Hand-over after the visit to the packing plant

The customer runs its own collaborative robots on carton and sheet-part lines, and its own fitters pay for and do the repairs. They want a vacuum generator that sits on the robot's wrist, runs on compressed air and is switched by the robot. We expect to sell 1,500 a year. It is a mid-priced product: cost matters, but stoppages cost them more.

What it must do:
- Carry 5 kg, also with the tool held sideways and the load's centre of mass up to 100 mm below the vacuum port. Their usual tool is four 40 mm cups at 80% vacuum, which pulls 400 N on the port.
- Reach that 80% at 4 bar and use no more than 50 l/min of air there. Plant air varies from 2 to 7 bar.
- Tell the robot when a part is held, and show the reading at the wrist.
- Let go of light parts gently. The release must be adjustable with the housing closed.

Limits: 55 mm from robot flange to vacuum port, a 130 mm circle apart from the cable and air tube, 500 g. Power is 24 V and 2.5 W. IP40, dry indoor air with carton dust. People work alongside, so 65 dB(A) at 1 m at most.

It must fit:
- robot flange ISO 9409-1-50-4-M6
- the robot's M8 eight-pole tool socket: pin 5 supply, 8 ground, 7 and 6 commands, 4 input
- 6 mm air tube
- single cups with G1/8 thread
- their cup plates, which have a 20 mm centring bore, a 56 mm seat and four M4 screws on a 28 mm square

Fitters change tools between shifts. The unit should come off or go on within two minutes with hand tools and the cup plate still attached. Dirt must be removable without taking the unit off the robot.

Our shop machines and moulds small pneumatic parts. At this volume plastic moulds pay but dies for metal do not, and assembly is by hand at one bench.

# The design

## What 5 kg and 400 N ask of the wrist

The straight pull of 400 N is about eight times the payload's weight of 49 N. Held sideways, the load's centre of mass is 149 mm from a flange face that stands 49 mm above the port: 49 N × 149 mm = 7.3 N·m. Neither is large for metal. The harder limits are height, mass and 2.5 W.

## Lying the ejector down

Jet, mixing tube and silencer make a row 45 mm long. Stood upright under a 10 mm flange plate, they use all 55 mm before there is any base, so the row lies across the tool axis. The four main air passages lie at one level, 22.6 mm above the port, and the two valves stand on top of them, up to 38 mm. The flange plate starts at 39 mm and ends at 49 mm.

The housing splits at the passages' level. The air inlet and the release adjuster then leave through holes that lie half in each shell, and neither shell needs a slide for them.

## A metal frame inside a plastic cover

A housing milled from one block would start from about 115 × 115 × 45 mm, or 1.6 kg of aluminium, and nearly all of it would become chips. A load-bearing nylon housing is light, but an M4 screw at 2 N·m clamps with about 2.5 kN (torque over 0.2 × diameter). On the 47 mm² under its countersunk head that is 53 MPa for years, and nylon creeps.

So the load runs through a 6061-T6 base, four posts and a flange plate, and the shells carry nothing. Each post takes 100 N of the straight pull. Its smallest section, at the spanner flats, is 46 mm², which gives 2.2 MPa. In the base, 100 N acts 13.4 mm outside the 56 mm spigot. A strip 15 mm wide and 5.4 mm thick sees 18 MPa. Held sideways, each post carries 12 N across its free 25 mm. Even as a cantilever that is about 5 MPa. Tipping adds most when the load hangs toward a corner: over the 83 mm diagonal between posts, 49 N × 139 mm / 83 mm = 82 N along one, less than the straight pull. The flange plate's 5 mm wings hold each post 8.4 mm outside the plate's thick middle, which gives 13 MPa in a strip 15 mm wide.

Base and flange plate are milled, because a casting die would not pay at 1,500 a year. The posts are turned.

## Getting it off the robot from the side

Screws straight up into the robot's flange would be hidden by the body and the cup plate. Instead, two studs and a locating pin stay in the robot's flange and the unit is pushed over them. Two M5 screws with long tapers come in from the plate's ends, and each bears on the lower flank of a stud's waist, which draws the plate upward. Grooves in the roof, 6.4 mm wide, let a 2.5 mm key reach them. From clear to locked is 5.5 turns.

At 1.5 N·m I estimate 1 kN per stud, still to be tested. The plate's half-width is 23.5 mm, so 2 kN holds against 47 N·m before the joint tips, against 7.3 N·m needed. The side forces of the two screws form a couple, which the pin and the collar take. The collar centres the plate, so the studs can have 0.35 mm of play in their holes.

Studs and lock screws are hardened 42CrMo4. Tightening a stud at 8 N·m gives about 6.7 kN, or 385 MPa in its 4.7 mm relief. The plate is 10 mm thick, which leaves 2.25 mm under the lock screw's bore.

## Air: one throat sets the rest

The throat is 0.95 mm, or 0.71 mm². Choked at 5 bar absolute it passes about 0.71 × 5 × 0.2 = 0.71 l/s, or 42 l/min. The jet widens to 1.3 mm and crosses a 1.5 mm gap into a 1.8 mm mixing throat with a 7° diffuser.

Jet and receiver must be in line, and separate bores in a moulded body would not assure that. The turned aluminium jet is therefore pressed into a sleeve on the acetal receiver, and its shoulder sets the gap. The pair goes in and out as one cartridge.

The ejector body is moulded in PA6-GF30. A machined manifold would need its bores drilled from three sides and the top, and would weigh more. The mould has four slides, none of which has to pass through another. Only the release adjuster's thread, bore and seat are cut afterwards, in one jig so that they line up. At 7 bar the 10.2 mm sockets with their 1.9 mm walls see about 1.9 MPa; damp PA6-GF30 breaks at about 100 MPa, which leaves room for creep and weld lines.

## Switching on 2.5 W

A directly operated valve would have to lift 1.4 N from a 1.6 mm seat at 7 bar. I estimate about 1 N for a 1 W coil of this size. Bought piloted valves let the supply do the lifting. At 2 bar the piston's 24 mm² gives 4.8 N against an estimated 2.2 N of spring and seal. The 1.6 mm seat has 2.8 times the area of the jet's throat, so it does not starve it.

The suction valve stands open without power and the robot's command shuts it. One closed at rest would drop the part whenever the power failed. The price is that the jet also runs while the robot is off, until the air is shut. Both valves are on whenever a part is let go. Two coils of 1 W and the sensor's 0.5 W would then take the whole 2.5 W and leave nothing for tolerances, so both valves have coils of 0.8 W: 2 × 0.8 W + 0.5 W = 2.1 W.

The second valve blows supply air past a needle into the vacuum channel. The needle has three turns of adjustment, and its slotted end stands in a hole in the seam.

A bought sensor with display and switching output plugs into the same channel and faces the front window. A small board carries the fuse, protection and a transistor for each coil, though of its components only the plugs' headers are drawn. Four plugs connect the robot cable, both valves and the sensor. The sensor's and the robot cable's cores run along the wall and round the posts.

## Coarse dust stops at the port

The port sits in a plug that screws into the base from below and carries a 40 micron disc. Its 22 mm opening has 380 mm², less two narrow ribs, with nearly 1 cm³ of room for dirt beneath it. Each release pulse blows the mesh from behind. The plug's 19.95 mm head centres the cup plate and has flats for a 17 mm spanner. Its M32 thread is 4 mm long; with half of that counted, 400 N / (π × 31 mm × 2 mm) gives 2 MPa in shear. A load held sideways by a cup in the port asks more: 49 N × 106 mm / (π × 15.5² mm² × 2 mm) = 3.4 MPa.

## Covers, noise and openings

Both shells are moulded in PA6-GF30 with 2.4 mm walls. The upper needs no slides; the lower has them for window and cable. Exhaust passes a push-on silencer and ten floor slots 0.85 mm wide, which keep out the 1 mm wire of IP40. The seam has a 0.5 mm gap with a lip behind it.

## Building it and repairing it

Posts go on the base, the base into the lower shell, then board, cable and sensor. The ejector body is fitted out on the bench with cartridge, needle and valves and lowered as one module while the sensor stands 9.6 mm forward. One hollow screw and two M3 screws hold it. Sensor, inlet and nozzle cartridge are kept by identical laser-cut spring clips. The flange plate keeps two of these down and a roof rib the third. Flange plate, upper shell and port plug close the unit.

For a valve, silencer or board, the fitter takes the unit off the robot and undoes four cover screws and four post screws. Each part then comes out singly.

## Check against the brief

- 5 kg and 400 N: met by calculation for port plug, base, posts and flange plate. The highest stress from these loads is 18 MPa; even tripled at a hole's edge it stays under the 97 MPa or so that 6061-T6 endures for 500 million load changes; the lock's clamping force is to be tested.
- 80% vacuum at 4 bar: to be tested.
- Air use: met, about 42 of 50 l/min.
- 2 to 7 bar: valves and body are sized for it; switching at 2 bar is to be tested, and less than full vacuum must be expected there. It has to be measured, and the cups' grip on 5 kg held sideways worked out from it, before release.
- Held signal, reading and outside adjustment: met; how gently light parts are let go is to be tested.
- Height: met, 49 of 55 mm. Circle: met, 116.4 of 130 mm, over the air inlet's collar. Mass: met, about 415 of 500 g.
- Power: met by calculation, 87 mA or 2.1 of 2.5 W with both valves on. That draw, and whether valves with such coils switch from 2 to 7 bar, is to be tested.
- IP40: widest slot 0.85 mm; wire test to be done. Noise: to be tested.
- Flange, socket, tube and cups: met. Cup plates: bore, seat and screws fit, but a cup plate must bring its own seal for the 56 mm seat. Whether the customer's plates do is still to be asked; if not, the port plug's shoulder needs a groove and ring, since the base has no room for them inside the four screws.
- Two-minute change: to be tested, also with the studs to be taken out or put in.
- Cleaning on the robot: met for the filter disc, but a cup plate must first come off. Not met for the silencer, which finer dust reaches: it needs a way out from outside, or a type that dust passes through.
- Cost: not costed.

The main weakness is my choice to leave out a non-return valve: if the air fails, the part drops. People work beside the load, so the need to hold it safely is missed there. Before the design is released, a non-return valve must go between the receiver and the vacuum channel. Its room in the ejector body, its seat and what it takes from the suction flow have to be worked out; the model does not have it yet. How long a leaking carton then holds without air is to be tested, and the cell's risk assessment must allow for that. The studs and pin are also loose parts that every robot needs before its first change, and the studs must come out again for any tool that is screwed to all four threads of the flange.

design.py (build123d, millimetres) builds the pieces and their assembly, and ends with product, the parts list, where each made piece names the folder of its shop programs. Its other words: bodies: what moves as one, the first standing still; joins: how the copies of a body hold; joints: a tree, each at 0 in the pose drawn; holds_by: the pair that keeps a setting, or hand, or load; flexible: thin and springy; stops: copies that meet at the end of a range; cables: drawn only; order: each copy with the way it comes from, and how far; show: about six seconds of the product at work; stands: false if it is held, hung or bolted down; mounted: what a wall, door or bench holds; comes_out: pulls right out; beside: lies by the product; part_of: the larger machine; yearly: how many are made in a year; spec: the ratings, loads, sizes and flows of such a product; aside: pushed off its place meanwhile; drives: what moves each axis; tools: tool points with their payload; tolerances: datums, sizes and fits that matter, by piece. Part 1 of 2:

FILE: design.py
"""Vacuum generator for the wrist of a collaborative robot: a compressed-air ejector with two valves and a sensor."""

import math

from build123d import *


# ---- Heights above the vacuum port
FLANGE_Z = 49
ROOF_Z = 48.5
SEAM_Z = 22.6
BOTTOM_Z = 6.2  # underside of the lower shell
WALL = 2.4
FLOOR_Z = BOTTOM_Z + WALL
DRAFT, BORE_DRAFT = 1, 0.55
ROOT_R = 0.6  # at the feet of bosses and ribs

# ---- Shells: radii of the outline toward the flats and toward the corners
SEAM_SIZE, ROOF_SIZE, BOTTOM_SIZE = (54.25, 57.25), (50.5, 50.5), (51.75, 54.75)
SHOULDER_R, BOTTOM_R = 6, 3.5
SEAM_GAP = 0.5
UPPER_RIM_Z, LOWER_RIM_Z = SEAM_Z + SEAM_GAP / 2, SEAM_Z - SEAM_GAP / 2
LIP_OUT, LIP_IN, LIP_Z, LIP_PLAY = 1.8, 3, SEAM_Z + 1.8, 0.25  # lip inside the seam
PLATE_GAP, OPENING_EDGE = 0.3, 0.2
GROOVE_W, GROOVE_EDGE_R = 6.4, 0.4
GROOVE_WALL = 1.6
COVER_SCREWS = [(sx * 33.5, sy * 22.25) for sx in (-1, 1) for sy in (-1, 1)]
COVER_RECESS_D, COVER_RECESS_DEPTH, COVER_RECESS_R, COVER_SUNK = 6.6, 1, 0.3, 0.4
COVER_BOSS_D = 8.4
WINDOW_W, WINDOW_H, WINDOW_R = 19, 10, 0.8
WINDOW_Z = FLOOR_Z + WINDOW_H / 2
WINDOW_BOSS_W, WINDOW_BOSS_H, WINDOW_BOSS_Y, WINDOW_BOSS_R, WINDOW_BOSS_FLARE = 22.2, 12.6, -53.1, 1.5, 18
WINDOW_BLEND_R = 1.5
WINDOW_SILL = 0.7  # the sill runs out to an edge; it keeps a land
RIB_T, SENSOR_RIB_Y, SENSOR_RIB_L, SENSOR_RIB_H = 1.4, -45, 5, 7
FLOOR_SCREWS = [(sx * 30, sy * 14) for sx in (-1, 1) for sy in (-1, 1)]
VENT_AT, VENT_L, VENT_W, VENT_PITCH, VENTS = (-39.5, 11), 8, 0.85, 2.6, 10  # exhaust slots that keep out a 1 mm wire (IP40)
STOP_RIB_Y, STOP_RIB_GAP = 15, 0.6  # the rib that keeps the silencer on
CLIP_RIB_Y, CLIP_RIB_GAP = 37.6, 0.5  # the rib that keeps the inlet's clip down, as the flange plate does the other two
CABLE_Z, CABLE_D = 14.4, 5
PANEL_Y, PANEL_T, PANEL_W = 51, 2, 14  # flat seat of the strain relief
INLET_HOLE_D, THROTTLE_HOLE_D = 11.4, 3.6  # both in the seam

# ---- Flange plate. Robot side: ISO 9409-1-50-4-M6
PLATE_R, PLATE_W, PLATE_CORNER_R, PLATE_EDGE = 35, 47, 10, 0.3
PLATE_T = 10
COLLAR_D, COLLAR_H, COLLAR_EDGE, COLLAR_ROOT_R = 31.48, 3, 0.5, 0.2  # for the robot's recess of 31.5 H7
POCKET_D, POCKET_DEPTH, POCKET_R = 26.2, 5, 0.5
PITCH_R = 25
PIN_D, PIN_DEPTH, STUD_D = 6, 7, 9
PINS = [(s * PITCH_R, 0) for s in (1, -1)]
STUDS = [(s * PITCH_R * math.cos(math.radians(45)), -s * PITCH_R * math.sin(math.radians(45))) for s in (1, -1)]
LOCK_Y, LOCK_DEPTH = 13, 5.25
LOCK_END_X, LOCK_CORE_X = 15.3, 12
WING_T, WING_R, WING_IN, WING_CORNER_R, WING_ROOT_R = 5, 47, 19.25, 2, 1.6  # wings under the roof
WING_Z = FLANGE_Z - PLATE_T + WING_T

# ---- Quick lock. Two studs and a pin come loose with the unit and go into the robot's flange (M6, 8 N m); the plate is pushed over them.
# Each lock screw's taper then bears on the lower flank of a stud's waist: 1.5 N m draws the plate up with 1 kN a stud.
STUD_BODY_D, STUD_SHOULDER_EDGE = 8.65, 0.1  # collar and pin locate the plate; the studs' play takes up the place of the robot's threads
STUD_L, STUD_EDGE, STUD_KEY, STUD_KEY_DEPTH = 9.8, 0.5, 4, 2.8
STUD_THREAD_D, STUD_PITCH, STUD_THREAD_L, STUD_RELIEF_D, STUD_RELIEF_L = 6, 1, 7.5, 4.7, 1.6
WAIST_D, WAIST_R, WAIST_DEPTH, FLANK_ANGLE = 5.9, 2, 4.7, 45
PIN_L = 12  # ISO 2338
KIT_AT, KIT_PITCH = (-63, 48), 13
LOCK_D, LOCK_PITCH, LOCK_L, LOCK_TIP_D, LOCK_TAPER, LOCK_KEY, LOCK_KEY_DEPTH = 5, 0.8, 14, 2, 30, 2.5, 2.5
LOCK_OUT, LOCK_FREE, LOCK_END = -18, -5.5, 6.5  # turns from locked: off its thread, clear of the stud, at the end of its hole
KEY_PLAY, KEY_CHIP_ROOM = 0.06, 0.7  # of broached sockets

# ---- Base and posts
POSTS = [(sx * 28, sy * 30.5) for sx in (-1, 1) for sy in (-1, 1)]
POST_D, POST_SEAT_D, POST_SEAT, POST_THREAD_L = 8.85, 9, 1, 10
POST_FLATS, POST_FLATS_L = 7, 6  # a spanner holds the post while one of its screws is turned
BASE_Z, BASE_CORNER_R = 14, 6
BASE_L, BASE_W = 2 * (POSTS[-1][0] + BASE_CORNER_R), 2 * (POSTS[-1][1] + BASE_CORNER_R)
POST_L = FLANGE_Z - PLATE_T - BASE_Z + 2 * POST_SEAT
NOTCH_W, NOTCH_Y, NOTCH_R = 24, 29, 5.5
SPIGOT_D, SPIGOT_Z, SPIGOT_PLAY = 56, 3.5, 0.2  # a cup plate bears on its face
PORT_BOSS_D, PORT_BOSS_Z = 19, 18
BOSS_GROOVE, FACE_GLAND = (12.1, 16), 1.15  # the groove faces up and grips its ring; a face seal squeezes a cord of 1.5 to this
G18_D, G18_PITCH, G18_CORE = 9.73, 0.907, 8.8  # vacuum port: ISO 228 G1/8
ADAPTER_HOLES = [(sx * 14, sy * 14) for sx in (-1, 1) for sy in (-1, 1)]  # M4, for a plate with several cups
ADAPTER_TAPPED, ADAPTER_DRILLED, LEG_TAPPED, LEG_DRILLED = 6.5, 8.5, 6, 7.5  # blind, so that the underside stays shut
EDGE = 0.3

# ---- Port plug and filter. The plug unscrews from below with the filter on it, while the unit stays on the robot; each release pulse blows the mesh clean
PLUG_D, PLUG_PITCH, PLUG_CORE, PLUG_TAPPED, PLUG_SEAT_Z, PLUG_SUNK = 32, 1, 31, 5.8, 11, 0.2
PLUG_THREAD_L, PLUG_NOSE_D, PLUG_RING_D = 4, 30.6, 27.2  # the thread ends short of the tap's lead in the base, so that the rim seats
PILOT_D, PILOT_FLATS, PORT_DEPTH = 19.95, 17, 7.5  # the pilot centres a cup plate and takes a spanner
FILTER_D, FILTER_T, FILTER_OPEN_D, FILTER_TIGHT, CLEAN_ROOM = 25, 1, 22, 0.08, 1  # 380 mm2 of mesh over 1 cm3 of room for dirt
MESH_T, MESH_PITCH, MESH_HOLE, FILTER_RIB = 0.3, 2.4, 1.9, 1

# ---- Screws
M3_CLEAR, M4_CLEAR = 3.4, 4.5
M3_CORE, M4_CORE, M5_CORE = 2.5, 3.3, 4.2
SHELL_SCREW_L, SHELL_HEAD_D, SHELL_HEAD_RIM = 8, 5.5, 0.4  # ISO 14581 M3, six-lobe T10
POST_SCREW_L, POST_HEAD_D = 12, 8.96  # ISO 10642 M4
BODY_SCREW_L = 16

# ---- Ejector body; all its bores lie level with the seam
GALLERY_X, JET_Y, THROTTLE_Y = 16, 17, -15.5
SOCKET_D, SOCKET_OD, SOCKET_DEPTH, SOCKET_L = 10.2, 14, 9, 11
ENTRY_D, ENTRY_L, MOUTH_D = 10.9, 3.4, 11.5  # an O-ring passes the clip's slot without touching its edges
INLET_MOUTH_Y, SENSOR_MOUTH_Y, EXHAUST_MOUTH_X, THROTTLE_MOUTH_X = 43, -34.6, -18, -30
LUG_W, LUG_L, LUG_H = 17.6, 5.4, 7.3
SLOT_AT, SLOT_W, SLOT_T = 2.8, 13.8, 1.05
SUCTION_D, SUCTION_END_X, JET_STOP_X, JET_BORE_D, FEED_D = 8.9, 1.8, 6.2, 7.05, 3
GALLERY_D, GALLERY_OD, GALLERY_STEP_D, GALLERY_STEP_Y = 4.4, 7.8, 5.6, 26
CHANNEL_D, CHANNEL_OD = 3.75, 7.4
SEAT_X, SEAT_D, THROTTLE_BORE_D, THROTTLE_OD = 3, 1.5, 5.1, 10.6
THROTTLE_CORED_D, THROTTLE_CORED_X = 4.7, -3  # the core stops short of the vacuum channel; bore and seat are drilled in line with the thread
THROTTLE_LEAD_IN = 1.8  # a cored cone leads the needle's O-ring into its bore
THROTTLE_D, THROTTLE_PITCH, THROTTLE_CORE, THROTTLE_TAPPED, THROTTLE_DRILLED = 7, 0.75, 6.25, 19, 20.4  # the needle's O-ring passes clear of the thread
EYE_OD, EYE_D, EYE_TOP_Z, EYE_SEAL_D = 17.6, 10, 30, 13.8
PAD_X, PAD_L, PAD_W, PAD_Z, PAD_T = 11.5, 13, 13.6, 5.4, 2.6
PADS = [(PAD_X, JET_Y), (PAD_X, THROTTLE_Y)]
PORT_OFFSET, PORT_D = 4, 1.8
VALVE_SEAL_D, VALVE_SEAL_DEPTH = 4.3, 0.75  # the rings lie in the pads, which face up
PAD_RIM, PAD_RIM_W = 0.8, 5.4  # backs the outlet's ring at the pad's end
FEED_END_X = PAD_X - PORT_OFFSET + 1.2
VALVE_SCREW_Y, VALVE_SCREW_L, VALVE_PILOT_D, VALVE_BOSS_D, VALVE_BOSS_Z = 4.3, 14, 1.85, 4.8, -2.2
LEGS, LEG_D, LEG_TOP = [(-24, 0), (24, 0)], 7.4, 3
WEB_T, WEB_X = 2.4, (-11, 3)

# ---- Nozzle cartridge
THROAT_D, JET_EXIT_D, JET_EXIT_ANGLE, JET_BLEND_R, JET_INLET_D, JET_INLET_L = 0.95, 1.3, 12, 0.5, 2.5, 7
JET_L, JET_D, JET_GROOVE_D, JET_GROOVE, JET_SHOULDER = 10.2, 6.9, 4.65, (0.8, 2.8), 4.7
SLEEVE_D, SLEEVE_TOLERANCE, JET_TIGHT, JET_PILOT_L = 5, 0.04, 0.1, 3  # the jet is pressed into the receiver's sleeve, which centres it and draws it out
SUCTION_HOLE_D, SUCTION_HOLE_AT = 3.2, 2.1
JET_PLAY = 0.4  # takes up the lengths of jet and receiver
JET_REAR_X = JET_STOP_X - JET_PLAY
JET_GAP = 1.5
RECEIVER_L, RECEIVER_THROAT_D, RECEIVER_THROAT, DIFFUSER_ANGLE = 19, 1.8, (1.5, 7.5), 7
STEM_D, NECK_D, SEAL_SEAT_D = 9.9, 7.6, 7.7  # what plugs into a socket: lands, clip neck, O-ring seat
SLEEVE_L = JET_L - JET_SHOULDER + JET_GAP
RECEIVER_X = JET_REAR_X - JET_L - JET_GAP
RECEIVER_GLAND = (5, 7.1)  # its O-ring lies between a step in the body and the receiver's flange
GATE_FLAT = 0.5  # on that flange; it keeps the gate's vestige off the body's bore
SILENCER_D, SILENCER_L, SILENCER_WALL, SILENCER_GRIP, SILENCER_TIGHT = 12, 20, 2.2, 5, 0.2
SILENCER_X = EXHAUST_MOUTH_X - 1
CLIP_T, CLIP_W, CLIP_LEG, CLIP_HEAD_W = 0.8, 12.6, 1.1, 15
CLIP_FOOT, CLIP_SEAT_TOP, CLIP_ROOT, CLIP_ROOT_R, CLIP_TOP = 5.5, 2, 13.5, 1, 15.5
CLIP_BARB, CLIP_PINCH = 0.5, 0.2  # how far a leg springs to pass the neck, and how far it stays sprung

# ---- Hollow screw and throttle screw
HOLLOW_HEAD_D, HOLLOW_HEAD_H, HOLLOW_L, HOLLOW_THREAD_L = 16, 5.5, EYE_TOP_Z - PLUG_SEAT_Z - CLEAN_ROOM, 7.5
HOLLOW_COLLAR_L, HOLLOW_WAIST_D, HOLLOW_BORE_D, HOLLOW_BORE_L = 1.8, 7.8, 5, 13.5
HOLLOW_CROSS_D, HOLLOW_CROSS_AT, HOLLOW_KEY, HOLLOW_KEY_DEPTH = 3.5, 6.6, 5, 3.5
NEEDLE_TIP_D, NEEDLE_D, NEEDLE_CONE_L, NEEDLE_L = 1, 2, 4, 8
LAND_D, THROTTLE_GROOVE_D, THROTTLE_GROOVE = 4.8, 3.55, (9, 10.4)
THROTTLE_THREAD, THROTTLE_SHOULDER, DRIVE_SLOT_W, DRIVE_SLOT_DEPTH = (17.5, 37), 51.65, 0.6, 1
SPINDLE_D, SPINDLE_L, SPINDLE_EDGE = 2.8, 4.6, 0.2  # the slotted end fills its hole in the seam at every setting (IP40)
THROTTLE_L = THROTTLE_SHOULDER + SPINDLE_L
THROTTLE_TURNS, THROTTLE_OPEN = 3, 1  # turns in all, and turns open as delivered
NEEDLE_X = SEAT_X + NEEDLE_CONE_L * (SEAT_D - NEEDLE_TIP_D) / (NEEDLE_D - NEEDLE_TIP_D) - THROTTLE_OPEN * THROTTLE_PITCH

# ---- Bought units
VALVE_BLOCK, VALVE_H, COIL_W, COIL_START, COIL_END, VALVE_GRIP = 13, 10, 10, 11, 25.5, 7.5
VALVE_SEAT_X, VALVE_SEAT_D, VALVE_STROKE, PILOT_VENT_D = 2.2, 1.6, 0.6, 1
POPPET_D, POPPET_L, PISTON_D, PLUNGER_L = 4, 3.3, 6, 7
SENSOR_Y, SENSOR_PLAY, SENSOR_CROWN = -52.7, 0.25, 0.5
SENSOR_DEPTH = SENSOR_MOUTH_Y - SENSOR_Y - 0.3
CELL_T, SENSOR_PARKED = 5, 9.6  # the sensor stands so far out of its window while the ejector goes in
DISPLAY_X, DISPLAY_W, DISPLAY_H, DISPLAY_DEPTH = -1.7, 9.2, 7.4, 0.5
DIGIT_W, DIGIT_H, DIGIT_PITCH, SEGMENT_T = 2.7, 4.8, 4.2, 0.75
LAMP_X, LAMP_W, LAMP_H = -8, 1.7, 3.3
KEY_X, KEY_W, KEY_H, KEY_PROUD, KEY_TRAVEL = 5.6, 3.3, 7, 0.6, 0.4
TUBE_D, INLET_D, INLET_L, COLLAR_TRAVEL = 6, 10.6, 9, 1  # takes tube of 6 mm outside diameter
ELBOW_Y = 128
CABLE_END_Y = 42  # the jacket ends inside the wall
NUT_Z, NUT_D, NUT_H, NUT_KNURL_D, NUT_KNURL, NUT_RIBS = 6.8, 9.8, 7.5, 10.7, (0.8, 5.3), 44  # M8 x 1, EN 61076-2-104
BUSH_HOLE_D, BUSH_FLATS, BUSH_HEAD_D, BUSH_HEAD_T, BUSH_L = 10, 9, 13, 5.6, 14

# ---- Junction board
BOARD_X, BOARD_Z, BOARD_T, BOARD_W, BOARD_L, BOARD_CORNER = 38.5, 17, 1.6, 17, 51, 4.5
BOARD_HOLES, BOARD_HOLE_D = [(1.5, -21.5), (1.5, 21.5)], 3.2  # a driver passes the coils
BOARD_BOSS_D, BOARD_PILOT_D, BOARD_SCREW_L = 6.4, 2.45, 9.5
PH_PITCH, PH_W, PH_H, PH_OFFSET, PH_HOLE_D, PH_MATED_H = 2, 4.5, 6, 0.55, 0.75, 8  # JST PH
HEADER_X = 4.7
HEADERS = {"cable": (4.6, 5), "suction": (14.6, 2), "release": (-14.4, 2), "sensor": (-6.4, 3)}  # y and poles

UP = (Align.CENTER, Align.CENTER, Align.MIN)
DOWN = (Align.CENTER, Align.CENTER, Align.MAX)


def tan(degrees):
    return math.tan(math.radians(degrees))


def turned(profile, plane=Plane.XY):
    """A body of revolution about the plane's normal, from its outline as (radius, height)."""
    with BuildPart() as body:
        with BuildSketch(Plane(plane.origin, plane.x_dir, -plane.y_dir)):
            Polygon(*profile, align=None)
        revolve(axis=Axis(plane.origin, plane.z_dir))
    return body.part


def rod(steps, plane=Plane.XY):
    """A solid body of revolution through (diameter, height) steps."""
    return turned([(0, steps[0][1]), *[(d / 2, z) for d, z in steps if d], (0, steps[-1][1])], plane)


def tapped(d, core, thread_depth, drilled_depth):
    """The steps of a blind tapped hole, down to the drill's point."""
    return [(d, 0), (d, thread_depth), (core, thread_depth), (core, drilled_depth), (0, drilled_depth + core / 2 / tan(70))]


def key_socket(key, depth, plane):
    """A broached hexagon socket over its pilot hole, which goes in along the plane's normal."""
    end = depth + KEY_CHIP_ROOM
    with BuildPart() as socket:
        add(rod([(key, 0), (key, end), (0, end + key / 2 / tan(70))], plane))
        with BuildSketch(plane):
            RegularPolygon((key + KEY_PLAY) / 2, 6, major_radius=False)
        extrude(amount=depth)
    return socket.part


def narrowed(d, length):
    """The diameter that a cored bore has left after this length."""
    return d - 2 * length * tan(BORE_DRAFT)


# ---------------------------------------------------------------- shells

def oval(size, z, inset=0.0):
    """The housing's softly squared outline."""
    mean, swell = (size[0] + size[1]) / 2 - inset, (size[1] - size[0]) / 2
    angles = [math.radians(45 + 7.5 * k) for k in range(25)]
    points = [Vector(math.cos(a), math.sin(a)) * (mean - swell * math.cos(4 * a)) + Vector(0, 0, z) for a in angles]
    step = (mean + swell) * math.radians(7.5) * Vector(-1, 1).normalized()
    half = Edge.make_spline(points, tangents=[step, -step], parameters=list(range(25)), scale=False)
    return Face(Wire([half, half.rotate(Axis.Z, 180)]))


def size_at(z):
    end_size, end_z = (ROOF_SIZE, ROOF_Z) if z > SEAM_Z else (BOTTOM_SIZE, BOTTOM_Z)
    return [s + (e - s) * (z - SEAM_Z) / (end_z - SEAM_Z) for s, e in zip(SEAM_SIZE, end_size)]


def hull(rim, end, radius=0.0):
    """A bowl from its rim to its closed end, whose edge is rounded."""
    with BuildPart() as bowl:
        loft([rim, end], ruled=True)
        if radius:
            fillet(bowl.faces().filter_by(GeomType.PLANE).sort_by_distance(end.center())[0].edges(), radius)
    return bowl.part


def upper_hull(inset=0.0):
    rim_z, roof_z = SEAM_Z + 0.01 if inset else UPPER_RIM_Z, ROOF_Z - inset
    return hull(oval(size_at(rim_z), rim_z, inset), oval(size_at(roof_z), roof_z, inset), SHOULDER_R - inset)


def lower_hull(inset=0.0):
    floor_z = BOTTOM_Z + inset
    rim = oval(SEAM_SIZE, LIP_Z + 1, inset * (LIP_IN - 0.1) / WALL) if inset else oval(size_at(LOWER_RIM_Z), LOWER_RIM_Z)
    return hull(rim, oval(size_at(floor_z), floor_z, inset), BOTTOM_R - inset)


def plate_outline(grown=0.0):
    with BuildSketch() as outline:
        Circle(PLATE_R + grown)
        Rectangle(3 * PLATE_R, PLATE_W + 2 * grown, mode=Mode.INTERSECT)
        fillet(outline.vertices().filter_by(lambda v: abs(v.Y) > 1), PLATE_CORNER_R + grown)
    return outline.sketch


def plate_opening():
    """The roof's opening, which widens downward."""
    with BuildPart() as opening:
        with BuildSketch(Plane.XY.offset(ROOF_Z - 12)):
            add(plate_outline(PLATE_GAP + 12 * tan(BORE_DRAFT)))
        extrude(amount=12, taper=BORE_DRAFT)
    return opening.part


def grooves(grown=0.0, top=ROOF_Z + 1):
    """The two troughs through which a key reaches the lock screws."""
    r, z = GROOVE_W / 2 + grown, FLANGE_Z - LOCK_DEPTH
    lean = (top - z) * tan(DRAFT)
    with BuildPart() as troughs:
        for side in (1, -1):
            with BuildSketch(Plane((side * PITCH_R, -side * LOCK_Y, 0), (0, side, 0), (side, 0, 0))):
                with BuildLine():
                    ThreePointArc((-r, z), (0, z - r), (r, z))
                    Polyline((r, z), (r + lean, top), (-r - lean, top), (-r, z))
                make_face()
            extrude(amount=PLATE_R)
    return troughs.part


def seam_holes():
    """The air inlet's hole and the one through which the throttle is set; half of each lies in either shell."""
    return [rod([(INLET_HOLE_D, 0), (INLET_HOLE_D, 40)], Plane((GALLERY_X, INLET_MOUTH_Y, SEAM_Z), z_dir=(0, 1, 0))),
            rod([(THROTTLE_HOLE_D, 0), (THROTTLE_HOLE_D, 40)], Plane((-INLET_MOUTH_Y, THROTTLE_Y, SEAM_Z), z_dir=(-1, 0, 0)))]


def shell_screw_seat(sunk, recess_d, recess_depth):
    """Recess, countersink and clearance hole for a shell screw whose head starts at z = `sunk`."""
    cone = sunk + SHELL_HEAD_RIM + SHELL_HEAD_D / 2
    return [(recess_d, 0), (recess_d, recess_depth), (2 * (cone - recess_depth), recess_depth), (M3_CLEAR, cone - M3_CLEAR / 2), (M3_CLEAR, 6)]


def make_upper_shell():
    with BuildPart() as inside:  # trough walls, screw bosses and the stops of silencer and clip
        add(grooves(GROOVE_WALL))
        with BuildSketch(Plane.XY.offset(WING_Z)):
            with Locations(*COVER_SCREWS):
                Circle(COVER_BOSS_D / 2)
        extrude(amount=ROOF_Z - WING_Z, taper=-DRAFT)
        with BuildSketch(Plane.XY.offset(LIP_Z + SEAM_GAP + 0.3)):
            with Locations((SILENCER_X - SILENCER_L - STOP_RIB_GAP, STOP_RIB_Y)):
                RectangleRounded(20, RIB_T, 0.5, align=(Align.MAX, Align.CENTER))
        extrude(amount=FLANGE_Z - LOCK_DEPTH - LIP_Z, taper=-BORE_DRAFT)
        with BuildSketch(Plane.XY.offset(SEAM_Z + CLIP_TOP + CLIP_RIB_GAP)):
            with Locations((GALLERY_X, CLIP_RIB_Y)):
                RectangleRounded(RIB_T, 20, 0.5, align=(Align.CENTER, Align.MIN))
        extrude(amount=ROOF_Z - SEAM_Z - CLIP_TOP, taper=-BORE_DRAFT)
    with BuildPart() as room:
        add(upper_hull(WALL))
        add(inside.part, mode=Mode.SUBTRACT)
        fillet([edge for foot in room.faces().filter_by(GeomType.PLANE).sort_by(Axis.Z)[-1].inner_wires() for edge in foot.edges()], ROOT_R)
    with BuildPart() as shell:
        add(upper_hull())
        add(grooves(), mode=Mode.SUBTRACT)
        rims = shell.edges().filter_by(lambda e: abs(abs(e.center().Y) - LOCK_Y) < GROOVE_W and abs(e.center().X) > PITCH_R + 1)
        fillet(rims.filter_by(lambda e: e.geom_type != GeomType.LINE or e.center().Z > ROOF_Z - 0.1), GROOVE_EDGE_R)
        add(room.part, mode=Mode.SUBTRACT)
        extrude(oval(SEAM_SIZE, LIP_Z + SEAM_GAP, LIP_OUT - LIP_PLAY), 3, dir=(0, 0, -1), mode=Mode.SUBTRACT)
        add([plate_opening(), *seam_holes()], mode=Mode.SUBTRACT)
        with BuildSketch(Plane.XY.offset(ROOF_Z - 2 * OPENING_EDGE)):
            add(plate_outline(PLATE_GAP - OPENING_EDGE))
        extrude(amount=3 * OPENING_EDGE, taper=-45, mode=Mode.SUBTRACT)
        with Locations(*[Plane((x, y, ROOF_Z), z_dir=(0, 0, -1)) for x, y in COVER_SCREWS]):
            add(rod(shell_screw_seat(COVER_SUNK, COVER_RECESS_D, COVER_RECESS_DEPTH)), mode=Mode.SUBTRACT)
        mouths = shell.edges().filter_by(GeomType.CIRCLE).filter_by(lambda e: abs(e.radius - COVER_RECESS_D / 2) < 0.01 and e.arc_center.Z > ROOF_Z - 0.01)
        fillet(mouths, COVER_RECESS_R)
    return shell.part


def window():
    with BuildPart() as opening:
        with BuildSketch(Plane((0, SENSOR_RIB_Y - SENSOR_RIB_L / 2, WINDOW_Z), (1, 0, 0), (0, -1, 0))):
            RectangleRounded(WINDOW_W, WINDOW_H, WINDOW_R)
        extrude(amount=25, taper=-BORE_DRAFT)
    return opening.part


def cable_hole():
    with BuildPart() as opening:
        with BuildSketch(Plane((0, PANEL_Y - PANEL_T - 0.5, CABLE_Z), (-1, 0, 0), (0, 1, 0))):
            Circle(BUSH_HOLE_D / 2)
            Rectangle(2 * BUSH_HOLE_D, BUSH_FLATS, mode=Mode.INTERSECT)
        extrude(amount=25)
    return opening.part


def cable_recess():
    """The flat on which the strain relief seats; it is open downward."""
    with BuildPart() as recess:
        with BuildSketch(Plane.XY.offset(-10)):
            with Locations((0, PANEL_Y + 10 - (CABLE_Z + 10) * tan(BORE_DRAFT) / 2)):
                RectangleRounded(PANEL_W + 0.6, 20 + (CABLE_Z + 10) * tan(BORE_DRAFT), 0.6)
        extrude(amount=10 + CABLE_Z + BUSH_HEAD_D / 2 - 0.5, taper=BORE_DRAFT)
    return recess.part


def make_lower_shell():
    with BuildPart() as boss:  # flat face round the window
        with BuildSketch(Plane((0, WINDOW_BOSS_Y, FLOOR_Z - WINDOW_SILL), (1, 0, 0), (0, -1, -tan(BORE_DRAFT)))):
            RectangleRounded(WINDOW_BOSS_W, WINDOW_BOSS_H, WINDOW_BOSS_R, align=(Align.CENTER, Align.MIN))
        extrude(amount=-4.4, taper=-WINDOW_BOSS_FLARE)
        fillet(boss.faces().sort_by(Axis.Y)[0].edges(), 0.5)
    with BuildPart() as inside:
        with BuildSketch(Plane.XY.offset(BOTTOM_Z)):
            with Locations((0, PANEL_Y - PANEL_T + 5)):
                RectangleRounded(PANEL_W + 2 * PANEL_T, 10, 1)
        extrude(amount=LOWER_RIM_Z - BOTTOM_Z, taper=BORE_DRAFT)
        with BuildSketch(Plane.XY.offset(BOARD_Z)):
            with Locations(*[(BOARD_X + x, y) for x, y in BOARD_HOLES]):
                Circle(BOARD_BOSS_D / 2)
        extrude(amount=BOTTOM_Z - BOARD_Z, taper=-DRAFT)
        with BuildSketch(Plane.XY.offset(BOARD_Z)):  # rib under the plugs
            with Locations((BOARD_X + 1, 0)):
                SlotOverall(12, RIB_T, rotation=90)
        extrude(amount=BOTTOM_Z - BOARD_Z, taper=-BORE_DRAFT)
        with BuildSketch(Plane.XY.offset(FLOOR_Z + SENSOR_RIB_H)):  # ribs that guide the sensor
            with GridLocations(WINDOW_W + RIB_T + 0.2, 0, 2, 1), Locations((0, SENSOR_RIB_Y)):
                SlotOverall(SENSOR_RIB_L, RIB_T, rotation=90)
        extrude(amount=-SENSOR_RIB_H - WALL, taper=-BORE_DRAFT)
    with BuildPart() as room:
        add(lower_hull(WALL))
        add(inside.part, mode=Mode.SUBTRACT)
        fillet([edge for foot in room.faces().filter_by(GeomType.PLANE).sort_by(Axis.Z)[0].inner_wires() for edge in foot.edges()], ROOT_R)
    with BuildPart() as shell:
        add(lower_hull())
        add(boss.part)
        fillet(shell.edges(Select.NEW), WINDOW_BLEND_R)
        extrude(oval(SEAM_SIZE, LIP_Z, LIP_OUT), 3, dir=(0, 0, -1))
        add(room.part, mode=Mode.SUBTRACT)
        add([window(), cable_hole(), cable_recess(), *seam_holes()], mode=Mode.SUBTRACT)
        with Locations((GALLERY_X, PANEL_Y, SEAM_Z)):  # the lip stops at both holes in the seam
            Box(INLET_HOLE_D, 16, 3, align=UP, mode=Mode.SUBTRACT)
        with Locations((-PANEL_Y, THROTTLE_Y, SEAM_Z)):
            Box(16, THROTTLE_HOLE_D, 3, align=UP, mode=Mode.SUBTRACT)
        with BuildSketch(Plane.XY.offset(BOTTOM_Z)):
            Circle(SPIGOT_D / 2 + SPIGOT_PLAY)
            with Locations(VENT_AT), GridLocations(0, VENT_PITCH, 1, VENTS):
                SlotOverall(VENT_L, VENT_W)
        extrude(amount=WALL, mode=Mode.SUBTRACT)
        with Locations(*[(x, y, BOTTOM_Z) for x, y in FLOOR_SCREWS]):
            add(rod(shell_screw_seat(0, SHELL_HEAD_D + 0.3, SHELL_HEAD_RIM)), mode=Mode.SUBTRACT)
        with Locations(*[(BOARD_X + x, y, BOARD_Z) for x, y in BOARD_HOLES]):
            add(rod([(BOARD_PILOT_D + 0.6, 0), (BOARD_PILOT_D, -0.6), (BOARD_PILOT_D, FLOOR_Z - BOARD_Z - 0.4)]), mode=Mode.SUBTRACT)
    return shell.part


# ---------------------------------------------------------------- frame

def wing_outline():
    """The flange plate as seen from below."""
    with BuildSketch() as outline:
        Circle(WING_R)
        Rectangle(3 * WING_R, BASE_W, mode=Mode.INTERSECT)
        Rectangle(3 * WING_R, 2 * WING_IN, mode=Mode.SUBTRACT)
        fillet(outline.vertices(), WING_CORNER_R)
        Circle(PLATE_R)
        fillet(outline.vertices().filter_by(lambda v: abs(math.hypot(v.X, v.Y) - PLATE_R) < 0.01 and abs(v.Y) > 1), WING_ROOT_R)
    return outline.sketch


def lock_axes():
    """The end of each lock screw's thread, looking outward."""
    return [Plane((side * LOCK_END_X, -side * LOCK_Y, -LOCK_DEPTH), (0, 0, 1), (side, 0, 0)) for side in (1, -1)]


def post_screw_hole():
    return rod([(POST_HEAD_D, 0), (M4_CLEAR, (POST_HEAD_D - M4_CLEAR) / 2), (M4_CLEAR, 6)])


def make_flange_plate():
    """Origin: the middle of the face that bears on the robot."""
    with BuildPart() as plate:
        extrude(plate_outline(), -PLATE_T)
        chamfer(plate.faces().sort_by(Axis.Z)[-1].edges(), PLATE_EDGE)
        with BuildSketch(Plane.XY.offset(-PLATE_T)):
            add(wing_outline())
        extrude(amount=WING_T)
        add(rod([(COLLAR_D, 0), (COLLAR_D, COLLAR_H - COLLAR_EDGE), (COLLAR_D - 2 * COLLAR_EDGE, COLLAR_H)]))
        fillet(plate.edges(Select.LAST).filter_by_position(Axis.Z, -0.01, 0.01).filter_by(GeomType.CIRCLE).sort_by(SortBy.RADIUS)[0], COLLAR_ROOT_R)
        with Locations((0, 0, COLLAR_H)):
            Hole(POCKET_D / 2, POCKET_DEPTH)
        fillet(plate.edges().filter_by_position(Axis.Z, COLLAR_H - POCKET_DEPTH - 0.01, COLLAR_H - POCKET_DEPTH + 0.01), POCKET_R)
        with Locations(*PINS):
            CounterSinkHole(PIN_D / 2, PIN_D / 2 + PLATE_EDGE, PIN_DEPTH, 90)
        with Locations(*STUDS):
            CounterSinkHole(STUD_D / 2, STUD_D / 2 + PLATE_EDGE, PLATE_T, 90)
        with Locations(*lock_axes()):
            core = LOCK_CORE_X - LOCK_END_X
            add(rod([(0, core - M5_CORE / 2 / tan(70)), (M5_CORE, core), (M5_CORE, 0), (LOCK_D, 0), (LOCK_D, PLATE_R - LOCK_END_X)]), mode=Mode.SUBTRACT)
        with Locations(*[(x, y, WING_T - PLATE_T) for x, y in COVER_SCREWS]):
            Cylinder(1.5, WING_T, align=DOWN, mode=Mode.SUBTRACT)
        with Locations(*[Plane((x, y, WING_T - PLATE_T), z_dir=(0, 0, -1)) for x, y in POSTS]):
            add(post_screw_hole(), mode=Mode.SUBTRACT)
        with Locations(*[(x, y, -PLATE_T) for x, y in POSTS]):
            Cylinder(POST_SEAT_D / 2, POST_SEAT, align=UP, mode=Mode.SUBTRACT)
    return plate.part


WAIST_APEX = WAIST_D / 2 - WAIST_R * (1 / math.cos(math.radians(FLANK_ANGLE)) - 1)  # the radius at which the two flanks would meet
WAIST_HALF = (STUD_BODY_D / 2 - WAIST_APEX) / tan(FLANK_ANGLE)
LOCK_TAPER_L = (LOCK_D - LOCK_TIP_D) / 2 / tan(LOCK_TAPER / 2)


def locked_head_x():
    """Where a lock screw's head stands when its taper bears on the stud's flank: the two cones then share a plane through both their apexes."""
    along, up = math.sin(math.radians(LOCK_TAPER / 2)), math.sin(math.radians(FLANK_ANGLE))
    across = math.sqrt(1 - along**2 - up**2)
    flank_apex_depth = WAIST_DEPTH - WAIST_APEX / tan(FLANK_ANGLE)
    apex_x = STUDS[0][0] + (up * (LOCK_DEPTH - flank_apex_depth) - across * (-STUDS[0][1] - LOCK_Y)) / along
    return apex_x + LOCK_TIP_D / 2 / tan(LOCK_TAPER / 2) + LOCK_L


LOCK_HEAD_X = locked_head_x()


def make_stud():
    """Origin: the shoulder that bears on the robot's flange, and so lies in the plate's top face."""
    r, thread_r = STUD_BODY_D / 2, STUD_THREAD_D / 2
    with BuildPart() as stud:
        with BuildSketch(Plane.XZ) as half:
            Polygon((0, -STUD_L), (r - STUD_EDGE, -STUD_L), (r, STUD_EDGE - STUD_L), (r, -WAIST_DEPTH - WAIST_HALF), (WAIST_APEX, -WAIST_DEPTH), (r, WAIST_HALF - WAIST_DEPTH),
                    (r, -STUD_SHOULDER_EDGE), (r - STUD_SHOULDER_EDGE, 0), (STUD_RELIEF_D / 2, 0), (STUD_RELIEF_D / 2, STUD_RELIEF_L), (thread_r, STUD_RELIEF_L),
                    (thread_r, STUD_THREAD_L - 0.7), (thread_r - 0.7, STUD_THREAD_L), (0, STUD_THREAD_L), align=None)
            fillet(half.vertices().sort_by_distance((WAIST_APEX, -WAIST_DEPTH))[0], WAIST_R)
        revolve(axis=Axis.Z)
        add(key_socket(STUD_KEY, STUD_KEY_DEPTH, Plane.XY.offset(-STUD_L)), mode=Mode.SUBTRACT)
    return stud.part


def make_lock_screw():
    """A set screw with a long taper point. Origin: the middle of its head."""
    with BuildPart() as screw:
        add(rod([(LOCK_TIP_D, -LOCK_L), (LOCK_D, LOCK_TAPER_L - LOCK_L), (LOCK_D, -0.5), (LOCK_D - 1, 0)]))
        add(key_socket(LOCK_KEY, LOCK_KEY_DEPTH, Plane((0, 0, 0), (1, 0, 0), (0, 0, -1))), mode=Mode.SUBTRACT)
    return screw.part


def base_outline():
    with BuildSketch() as outline:
        RectangleRounded(BASE_L, BASE_W, BASE_CORNER_R)
        with GridLocations(0, 2 * (NOTCH_Y + NOTCH_W / 2), 1, 2):  # room for the sensor and the cable
            RectangleRounded(NOTCH_W, NOTCH_W, NOTCH_R, mode=Mode.SUBTRACT)
        fillet(outline.vertices().filter_by(lambda v: abs(abs(v.X) - NOTCH_W / 2) < 0.01 and abs(v.Y) > BASE_W / 2 - 0.01), 1.5)
    return outline.sketch


def make_base():
    with BuildPart() as base:
        with BuildSketch(Plane.XY.offset(FLOOR_Z)):
            add(base_outline())
        extrude(amount=BASE_Z - FLOOR_Z)
        add(rod([(SPIGOT_D - 2 * EDGE, SPIGOT_Z), (SPIGOT_D, SPIGOT_Z + EDGE), (SPIGOT_D, FLOOR_Z)]))
        add(rod([(PORT_BOSS_D, BASE_Z), (PORT_BOSS_D, PORT_BOSS_Z - EDGE), (PORT_BOSS_D - 2 * EDGE, PORT_BOSS_Z)]))
        add(rod([(PLUG_D + 2 * EDGE, SPIGOT_Z), (PLUG_D, SPIGOT_Z + EDGE), (PLUG_D, SPIGOT_Z + PLUG_TAPPED), (PLUG_CORE, SPIGOT_Z + PLUG_TAPPED), (PLUG_CORE, PLUG_SEAT_Z),
                 (FILTER_OPEN_D, PLUG_SEAT_Z), (FILTER_OPEN_D, PLUG_SEAT_Z + CLEAN_ROOM)]), mode=Mode.SUBTRACT)
        with Locations((0, 0, PORT_BOSS_Z)):
            CounterSinkHole(G18_D / 2, G18_D / 2 + EDGE, PORT_BOSS_Z, 90)
        with BuildSketch(Plane.XY.offset(PORT_BOSS_Z)):
            Circle(BOSS_GROOVE[1] / 2)
            Circle(BOSS_GROOVE[0] / 2, mode=Mode.SUBTRACT)
        extrude(amount=-FACE_GLAND, mode=Mode.SUBTRACT)
        with Locations(*FLOOR_SCREWS):
            Hole(1.5)
        with Locations(*[(x, y, SPIGOT_Z) for x, y in ADAPTER_HOLES]):
            add(rod(tapped(4, M4_CORE, ADAPTER_TAPPED, ADAPTER_DRILLED)), mode=Mode.SUBTRACT)
        with Locations(*[Plane((x, y, BASE_Z), z_dir=(0, 0, -1)) for x, y in LEGS]):
            add(rod(tapped(3, M3_CORE, LEG_TAPPED, LEG_DRILLED)), mode=Mode.SUBTRACT)
        with Locations(*[(x, y, FLOOR_Z) for x, y in POSTS]):
            add(post_screw_hole(), mode=Mode.SUBTRACT)
        with Locations(*[(x, y, BASE_Z) for x, y in POSTS]):
            Cylinder(POST_SEAT_D / 2, POST_SEAT, align=DOWN, mode=Mode.SUBTRACT)
    return base.part


PLUG_Z = SPIGOT_Z + PLUG_SUNK
PLUG_OUTSIDE = [(PILOT_D - 2 * EDGE, 0), (PILOT_D, EDGE), (PILOT_D, PLUG_Z), (PLUG_D - 2 * EDGE, PLUG_Z), (PLUG_D, PLUG_Z + EDGE), (PLUG_D, PLUG_Z + PLUG_THREAD_L),
                (PLUG_NOSE_D, PLUG_Z + PLUG_THREAD_L + (PLUG_D - PLUG_NOSE_D) / 2), (PLUG_NOSE_D, PLUG_SEAT_Z - FACE_GLAND), (PLUG_RING_D, PLUG_SEAT_Z - FACE_GLAND),
                (PLUG_RING_D, PLUG_SEAT_Z - 0.2), (PLUG_RING_D - 0.4, PLUG_SEAT_Z)]
PLUG_INSIDE = [(G18_D + 2 * EDGE, 0), (G18_D, EDGE), (G18_D, PORT_DEPTH), (FILTER_OPEN_D, PORT_DEPTH), (FILTER_OPEN_D, PLUG_SEAT_Z - FILTER_T),
               (FILTER_D - FILTER_TIGHT, PLUG_SEAT_Z - FILTER_T), (FILTER_D - FILTER_TIGHT, PLUG_SEAT_Z - 0.3), (FILTER_D + 0.2, PLUG_SEAT_Z)]


def make_port_plug():
    """It carries the vacuum port, and its rim seats in the base with the filter's frame and an O-ring."""
    with BuildPart() as plug:
        add(rod(PLUG_OUTSIDE))
        add(rod(PLUG_INSIDE), mode=Mode.SUBTRACT)
        with GridLocations(0, PILOT_FLATS + PILOT_D, 1, 2):
            Box(PILOT_D, PILOT_D, PLUG_Z, align=UP, mode=Mode.SUBTRACT)
    return plug.part


def make_post():
    with BuildPart() as post:
        Cylinder(POST_D / 2, POST_L, align=UP)
        chamfer(post.edges().filter_by(GeomType.CIRCLE), EDGE)
        Hole(M4_CORE / 2)
        with Locations((0, 0, POST_THREAD_L / 2), (0, 0, POST_L - POST_THREAD_L / 2)):
            Cylinder(2, POST_THREAD_L, mode=Mode.SUBTRACT)
        with Locations((0, 0, POST_L / 2)), GridLocations(0, POST_FLATS + POST_D, 1, 2):
            Box(POST_D, POST_D, POST_FLATS_L, mode=Mode.SUBTRACT)
    return post.part


# ---------------------------------------------------------------- ejector

# Each mouth of the ejector body, looking inward
INLET_MOUTH = Plane((GALLERY_X, INLET_MOUTH_Y, 0), (-1, 0, 0), (0, -1, 0))
SENSOR_MOUTH = Plane((0, SENSOR_MOUTH_Y, 0), (1, 0, 0), (0, 1, 0))
EXHAUST_MOUTH = Plane((EXHAUST_MOUTH_X, JET_Y, 0), (0, -1, 0), (1, 0, 0))
THROTTLE_MOUTH = Plane((THROTTLE_MOUTH_X, THROTTLE_Y, 0), (0, -1, 0), (1, 0, 0))
SOCKETS = [INLET_MOUTH, SENSOR_MOUTH, EXHAUST_MOUTH]


def ejector_bores():
    """Supply gallery, vacuum channel, nozzle bore and throttle bore as they are cored, each from its mouth."""
    socket = [(MOUTH_D, -1), (MOUTH_D, 0), (ENTRY_D, 0.5), (narrowed(ENTRY_D, ENTRY_L), ENTRY_L), (narrowed(SOCKET_D, ENTRY_L + 0.9), ENTRY_L + 0.9)]
    floor = (narrowed(SOCKET_D, SOCKET_DEPTH), SOCKET_DEPTH)
    step, end = INLET_MOUTH_Y - GALLERY_STEP_Y, INLET_MOUTH_Y - THROTTLE_Y + 1.5
    gallery = [floor, (GALLERY_STEP_D, SOCKET_DEPTH), (narrowed(GALLERY_STEP_D, step - SOCKET_DEPTH), step), (GALLERY_D, step + 0.5), (narrowed(GALLERY_D, end - step), end)]
    end = JET_Y - SENSOR_MOUTH_Y - 3
    channel = [floor, (CHANNEL_D, SOCKET_DEPTH), (narrowed(CHANNEL_D, end - SOCKET_DEPTH), end)]
    gland, step, rear, end = (x - EXHAUST_MOUTH_X for x in (RECEIVER_X - RECEIVER_GLAND[0], SUCTION_END_X, JET_STOP_X, FEED_END_X))
    nozzle = [(narrowed(SOCKET_D, gland), gland), (SUCTION_D, gland), (narrowed(SUCTION_D, step - gland), step), (JET_BORE_D + 0.9, step), (JET_BORE_D, step + 0.8),
              (JET_BORE_D, rear), (FEED_D, rear), (FEED_D, end)]
    with BuildPart() as nozzle_bore:
        add(rod(socket + nozzle, EXHAUST_MOUTH))
        with BuildSketch(EXHAUST_MOUTH.offset(rear)):  # the feed rises to the valve's outlet, so that no skin stands between this and the jet's bore
            Rectangle(FEED_D, JET_BORE_D, align=(Align.CENTER, Align.MAX))
            Circle(JET_BORE_D / 2, mode=Mode.INTERSECT)
        extrude(amount=end - rear)
    end = THROTTLE_CORED_X - THROTTLE_MOUTH_X
    throttle = [(THROTTLE_CORE, -1), (narrowed(THROTTLE_CORE, THROTTLE_DRILLED + 1), THROTTLE_DRILLED), (THROTTLE_CORED_D, THROTTLE_DRILLED + THROTTLE_LEAD_IN),
                (narrowed(THROTTLE_CORED_D, end - THROTTLE_DRILLED), end)]
    return [rod(socket + gallery, INLET_MOUTH), rod(socket + channel, SENSOR_MOUTH), nozzle_bore.part, rod(throttle, THROTTLE_MOUTH)]


def valve_ports():
    """Each valve's supply port and outlet, which run down from their rings' recesses into the bores."""
    with BuildPart() as ports:
        with Locations(*PADS), GridLocations(2 * PORT_OFFSET, 0, 2, 1):
            add(rod([(PORT_D, -SEAT_D / 2), (PORT_D, PAD_Z - VALVE_SEAL_DEPTH), (VALVE_SEAL_D, PAD_Z - VALVE_SEAL_DEPTH), (VALVE_SEAL_D, PAD_Z)]))
    return ports.part


def pad_outlines():
    """The two faces that carry the valves."""
    with BuildSketch() as pads:
        with Locations(*[(x - PAD_L / 2, y) for x, y in PADS]):
            RectangleRounded(PAD_L + 2.5, PAD_W, 0.6, align=(Align.MIN, Align.CENTER))
    return pads.sketch


def ejector_form():
    """The ejector body before its four bores are cored."""
    eye_top, eye_bottom = EYE_TOP_Z - SEAM_Z, PORT_BOSS_Z - SEAM_Z
    with BuildPart() as body:
        socket = [(SOCKET_OD, 1), (SOCKET_OD, SOCKET_L - 1.2), (SOCKET_OD - 2, SOCKET_L - 0.2)]
        step, end = INLET_MOUTH_Y - GALLERY_STEP_Y + 0.6, INLET_MOUTH_Y - THROTTLE_Y + 3.7
        add(rod([*socket, (GALLERY_OD + 1.6, SOCKET_L), (GALLERY_OD + 1.6, step), (GALLERY_OD, step + 0.8), (GALLERY_OD, end - 0.2), (0, end)], INLET_MOUTH))
        add(rod([*socket, (CHANNEL_OD, SOCKET_L), (CHANNEL_OD, JET_Y - SENSOR_MOUTH_Y)], SENSOR_MOUTH))
        end = PAD_X - PAD_L / 2 - EXHAUST_MOUTH_X
        add(rod([(SOCKET_OD, 1), (SOCKET_OD, end - 1.6), (JET_BORE_D + 2.8, end - 0.4)], EXHAUST_MOUTH))
        end = PAD_X - PAD_L / 2 - THROTTLE_MOUTH_X
        add(rod([(THROTTLE_OD, 0), (THROTTLE_OD, end - 3.6), (FEED_D + 2.4, end - 0.2)], THROTTLE_MOUTH))
        with BuildSketch():  # lugs for the clips, hollow screw's eye and legs grow both ways from the parting
            with Locations(*[Pos(s.origin + s.z_dir * LUG_L / 2) * Rot(Z=90 * abs(s.z_dir.X)) for s in SOCKETS]):
                RectangleRounded(LUG_W, LUG_L, 0.8)
        extrude(amount=LUG_H, both=True, taper=BORE_DRAFT)
        add(rod([(EYE_OD - 2 * -eye_bottom * tan(DRAFT), eye_bottom), (EYE_OD, 0), (EYE_OD - 2 * eye_top * tan(DRAFT), eye_top)]))
        with Locations(*LEGS):
            add(rod([(LEG_D - 2 * (SEAM_Z - BASE_Z) * tan(DRAFT), BASE_Z - SEAM_Z), (LEG_D, 0), (LEG_D - 2 * LEG_TOP * tan(DRAFT), LEG_TOP)]))
        with BuildSketch():
            Rectangle(LEGS[1][0] - LEGS[0][0], LEG_D - 1)
            with Locations((sum(WEB_X) / 2, (JET_Y + THROTTLE_Y) / 2)):
                Rectangle(WEB_X[1] - WEB_X[0], JET_Y - THROTTLE_Y)
        extrude(amount=WEB_T / 2, both=True)
        with BuildSketch(Plane.XY.offset(PAD_Z)):
            add(pad_outlines())
            with Locations(*[(x - PAD_L / 2, y) for x, y in PADS]):
                Rectangle(2 * PAD_RIM, PAD_RIM_W)
        extrude(amount=-PAD_T)
        with BuildSketch():  # the tubes under the pads rise to them
            with Locations((GALLERY_X, JET_Y)):
                Rectangle(GALLERY_OD, PAD_W + 1.2)
            with Locations((GALLERY_X, THROTTLE_Y + PAD_W / 2 + 0.6)):
                Rectangle(GALLERY_OD, PAD_W / 2 + 4.1, align=(Align.CENTER, Align.MAX))
        extrude(amount=PAD_Z - PAD_T)
        for (x, y), d, length in ((PADS[0], JET_BORE_D + 2.8, 3.6), (PADS[0], FEED_D + 2.8, 6.2), (PADS[1], FEED_D + 2.4, 6.2)):
            with BuildSketch(Plane.YZ.offset(x - PAD_L / 2 - 0.8)):
                with Locations((y, 0)):
                    Circle(d / 2)
                    Rectangle(d, PAD_Z - PAD_T, align=(Align.CENTER, Align.MIN))
            extrude(amount=length)
        with Locations(*PADS), GridLocations(0, 2 * VALVE_SCREW_Y, 1, 2):
            add(rod([(narrowed(VALVE_BOSS_D, -VALVE_BOSS_Z), VALVE_BOSS_Z), (narrowed(VALVE_BOSS_D, PAD_T - PAD_Z), PAD_Z - PAD_T)]))
            Hole(VALVE_PILOT_D / 2)
        add(valve_ports(), mode=Mode.SUBTRACT)
        with Locations(*LEGS):
            Hole(M3_CLEAR / 2)
        upper = eye_top - FACE_GLAND
        add(rod([(narrowed(EYE_D, eye_bottom), eye_bottom), (EYE_D, 0), (narrowed(EYE_D, -upper), upper), (EYE_SEAL_D, upper), (EYE_SEAL_D, eye_top)]), mode=Mode.SUBTRACT)
        with BuildSketch():
            with Locations(*[Pos(s.origin + s.z_dir * SLOT_AT) * Rot(Z=90 * abs(s.z_dir.X)) for s in SOCKETS]):
                Rectangle(SLOT_W, SLOT_T)
        extrude(amount=LUG_H, both=True, taper=-BORE_DRAFT, mode=Mode.SUBTRACT)
    return body.part


THROTTLE_BORE_L = SEAT_X - THROTTLE_MOUTH_X - (THROTTLE_BORE_D - SEAT_D) / 2 / tan(59)
SEAT_BORE_L = FEED_END_X - PORT_D / 2 - THROTTLE_MOUTH_X

def make_ejector_body():
    """Origin: on the tool axis, level with the bores."""
    with BuildPart() as body:
        add(ejector_form())
        add(ejector_bores(), mode=Mode.SUBTRACT)
        add(rod(tapped(THROTTLE_D, THROTTLE_CORE, THROTTLE_TAPPED, THROTTLE_DRILLED), THROTTLE_MOUTH), mode=Mode.SUBTRACT)
        add(rod([(THROTTLE_BORE_D, 0), (THROTTLE_BORE_D, THROTTLE_BORE_L), (SEAT_D, SEAT_X - THROTTLE_MOUTH_X), (SEAT_D, SEAT_BORE_L), (0, SEAT_BORE_L + SEAT_D / 2 / tan(59))],
                THROTTLE_MOUTH), mode=Mode.SUBTRACT)
    return body.part


JET_PILOT_D = SLEEVE_D + JET_TIGHT
JET_OUTSIDE = [(JET_D - 0.4, 0), (JET_D, 0.2), (JET_D, JET_SHOULDER), (JET_PILOT_D, JET_SHOULDER), (JET_PILOT_D, JET_SHOULDER + JET_PILOT_L - 0.5),
               (JET_PILOT_D - 0.3, JET_SHOULDER + JET_PILOT_L), (3.4, JET_SHOULDER + JET_PILOT_L), (2.4, JET_L)]
JET_BLEND_Z = JET_L - JET_EXIT_D / 2 / tan(JET_EXIT_ANGLE / 2) + JET_BLEND_R / math.sin(math.radians(JET_EXIT_ANGLE / 2))  # centre of the radius between throat and cone


def make_jet_nozzle():
    """A Laval nozzle; the air runs along +z."""
    funnel = JET_INLET_L + (JET_INLET_D - THROAT_D) / 2 / tan(59)
    throat_end = (THROAT_D / 2, JET_BLEND_Z - math.sqrt(JET_BLEND_R**2 - THROAT_D**2 / 4))
    cone_start = Vector(JET_BLEND_R, 0).rotate(Axis.Z, -JET_EXIT_ANGLE / 2) + (0, JET_BLEND_Z)
    with BuildPart() as jet:
        add(rod(JET_OUTSIDE))
        add(turned([(JET_GROOVE_D / 2, JET_GROOVE[0]), (JET_D, JET_GROOVE[0]), (JET_D, JET_GROOVE[1]), (JET_GROOVE_D / 2, JET_GROOVE[1])]), mode=Mode.SUBTRACT)
        with BuildSketch(Plane.XZ):
            with BuildLine():
                Polyline(cone_start, (JET_EXIT_D / 2, JET_L), (0, JET_L), (0, 0), (JET_INLET_D / 2, 0), (JET_INLET_D / 2, JET_INLET_L), (THROAT_D / 2, funnel), throat_end)
                RadiusArc(throat_end, cone_start, -JET_BLEND_R)
            make_face()
        revolve(axis=Axis.Z, mode=Mode.SUBTRACT)
    return jet.part


RECEIVER_FLANGE = (RECEIVER_GLAND[1], RECEIVER_X - EXHAUST_MOUTH_X - SLOT_AT - CLIP_T / 2 - 0.05)
RECEIVER_TAIL = RECEIVER_X - SILENCER_X + SILENCER_GRIP
RECEIVER_TAIL_D = narrowed(NECK_D, RECEIVER_TAIL - RECEIVER_FLANGE[1])
RECEIVER_EXIT_D = RECEIVER_THROAT_D + 2 * (RECEIVER_L - RECEIVER_THROAT[1]) * tan(DIFFUSER_ANGLE / 2)
RECEIVER_BORE = [(SLEEVE_D + 0.4, -SLEEVE_L), (SLEEVE_D, 0.3 - SLEEVE_L), (SLEEVE_D, JET_PILOT_L - SLEEVE_L), (narrowed(SLEEVE_D, SLEEVE_L - JET_PILOT_L), 0),
                 (3, 0), (RECEIVER_THROAT_D, RECEIVER_THROAT[0]), (RECEIVER_THROAT_D, RECEIVER_THROAT[1]), (RECEIVER_EXIT_D, RECEIVER_L)]


def receiver_form():
    """The receiver before its suction holes are drilled."""
    nose_d = SEAL_SEAT_D - 2 * (SLEEVE_L + RECEIVER_GLAND[0]) * tan(DRAFT)
    with BuildPart() as receiver:
        add(rod([(nose_d - 0.4, -SLEEVE_L), (nose_d, 0.4 - SLEEVE_L), (SEAL_SEAT_D, RECEIVER_GLAND[0]), (SEAL_SEAT_D, RECEIVER_FLANGE[0]), (STEM_D, RECEIVER_FLANGE[0]),
                 (STEM_D, RECEIVER_FLANGE[1]), (NECK_D, RECEIVER_FLANGE[1]), (RECEIVER_TAIL_D, RECEIVER_TAIL), (RECEIVER_TAIL_D - 0.8, RECEIVER_L)]))
        add(rod(RECEIVER_BORE), mode=Mode.SUBTRACT)
        with Locations((STEM_D / 2, 0, 0)):
            Box(2 * GATE_FLAT, STEM_D, RECEIVER_L, align=UP, mode=Mode.SUBTRACT)
    return receiver.part


def make_receiver_nozzle():
    """Sleeve for the jet, mixing throat and diffuser; the air runs along +z."""
    with BuildPart() as receiver:
        add(receiver_form())
        with Locations(Plane.XZ.shift_origin((0, 0, -SUCTION_HOLE_AT))):
            Cylinder(SUCTION_HOLE_D / 2, STEM_D, mode=Mode.SUBTRACT)
    return receiver.part


def make_silencer():
    with BuildPart() as silencer:
        Cylinder(SILENCER_D / 2, SILENCER_L, align=UP)
        fillet(silencer.edges().sort_by(Axis.Z)[-1], 1.5)
        mouth, depth = narrowed(RECEIVER_TAIL_D, -SILENCER_GRIP) - SILENCER_TIGHT, SILENCER_L - SILENCER_WALL
        add(rod([(mouth, 0), (narrowed(mouth, depth), depth)]), mode=Mode.SUBTRACT)
    return silencer.part


def clip_outline():
    """A fork whose barbs spring over a neck; its origin is the neck's middle."""
    seat, barb, inner, outer = NECK_D / 2 - CLIP_PINCH, NECK_D / 2 - CLIP_BARB, CLIP_W / 2 - CLIP_LEG, CLIP_W / 2
    seat_top, barb_top = (math.sqrt(seat**2 - CLIP_SEAT_TOP**2), CLIP_SEAT_TOP), (barb, -math.sqrt(seat**2 - barb**2))
    with BuildSketch() as fork:
        with BuildLine():
            Polyline((0, CLIP_ROOT), (inner, CLIP_ROOT), (inner, CLIP_SEAT_TOP + 1.8), (seat_top[0], CLIP_SEAT_TOP + 0.6), seat_top)
            RadiusArc(seat_top, barb_top, seat)
            Polyline(barb_top, (barb, barb_top[1] - 0.5), (inner - 0.9, -CLIP_FOOT), (outer - 0.5, -CLIP_FOOT), (outer, 0), (outer, CLIP_ROOT),
                     (CLIP_HEAD_W / 2, CLIP_ROOT), (CLIP_HEAD_W / 2, CLIP_TOP), (0, CLIP_TOP))
            mirror(about=Plane.YZ)
        make_face()
        fillet(fork.vertices().filter_by(lambda v: abs(abs(v.X) - inner) < 0.01), CLIP_ROOT_R)
        fillet(fork.vertices().filter_by(lambda v: (abs(v.X) > inner + 0.1 and v.Y > CLIP_ROOT - 0.1) or v.Y < -CLIP_FOOT + 0.1), 0.4)
    return fork.sketch


def make_clamp_clip():
    with BuildPart() as clip:
        extrude(clip_outline(), CLIP_T, dir=(0, 0, 1))
    return clip.part
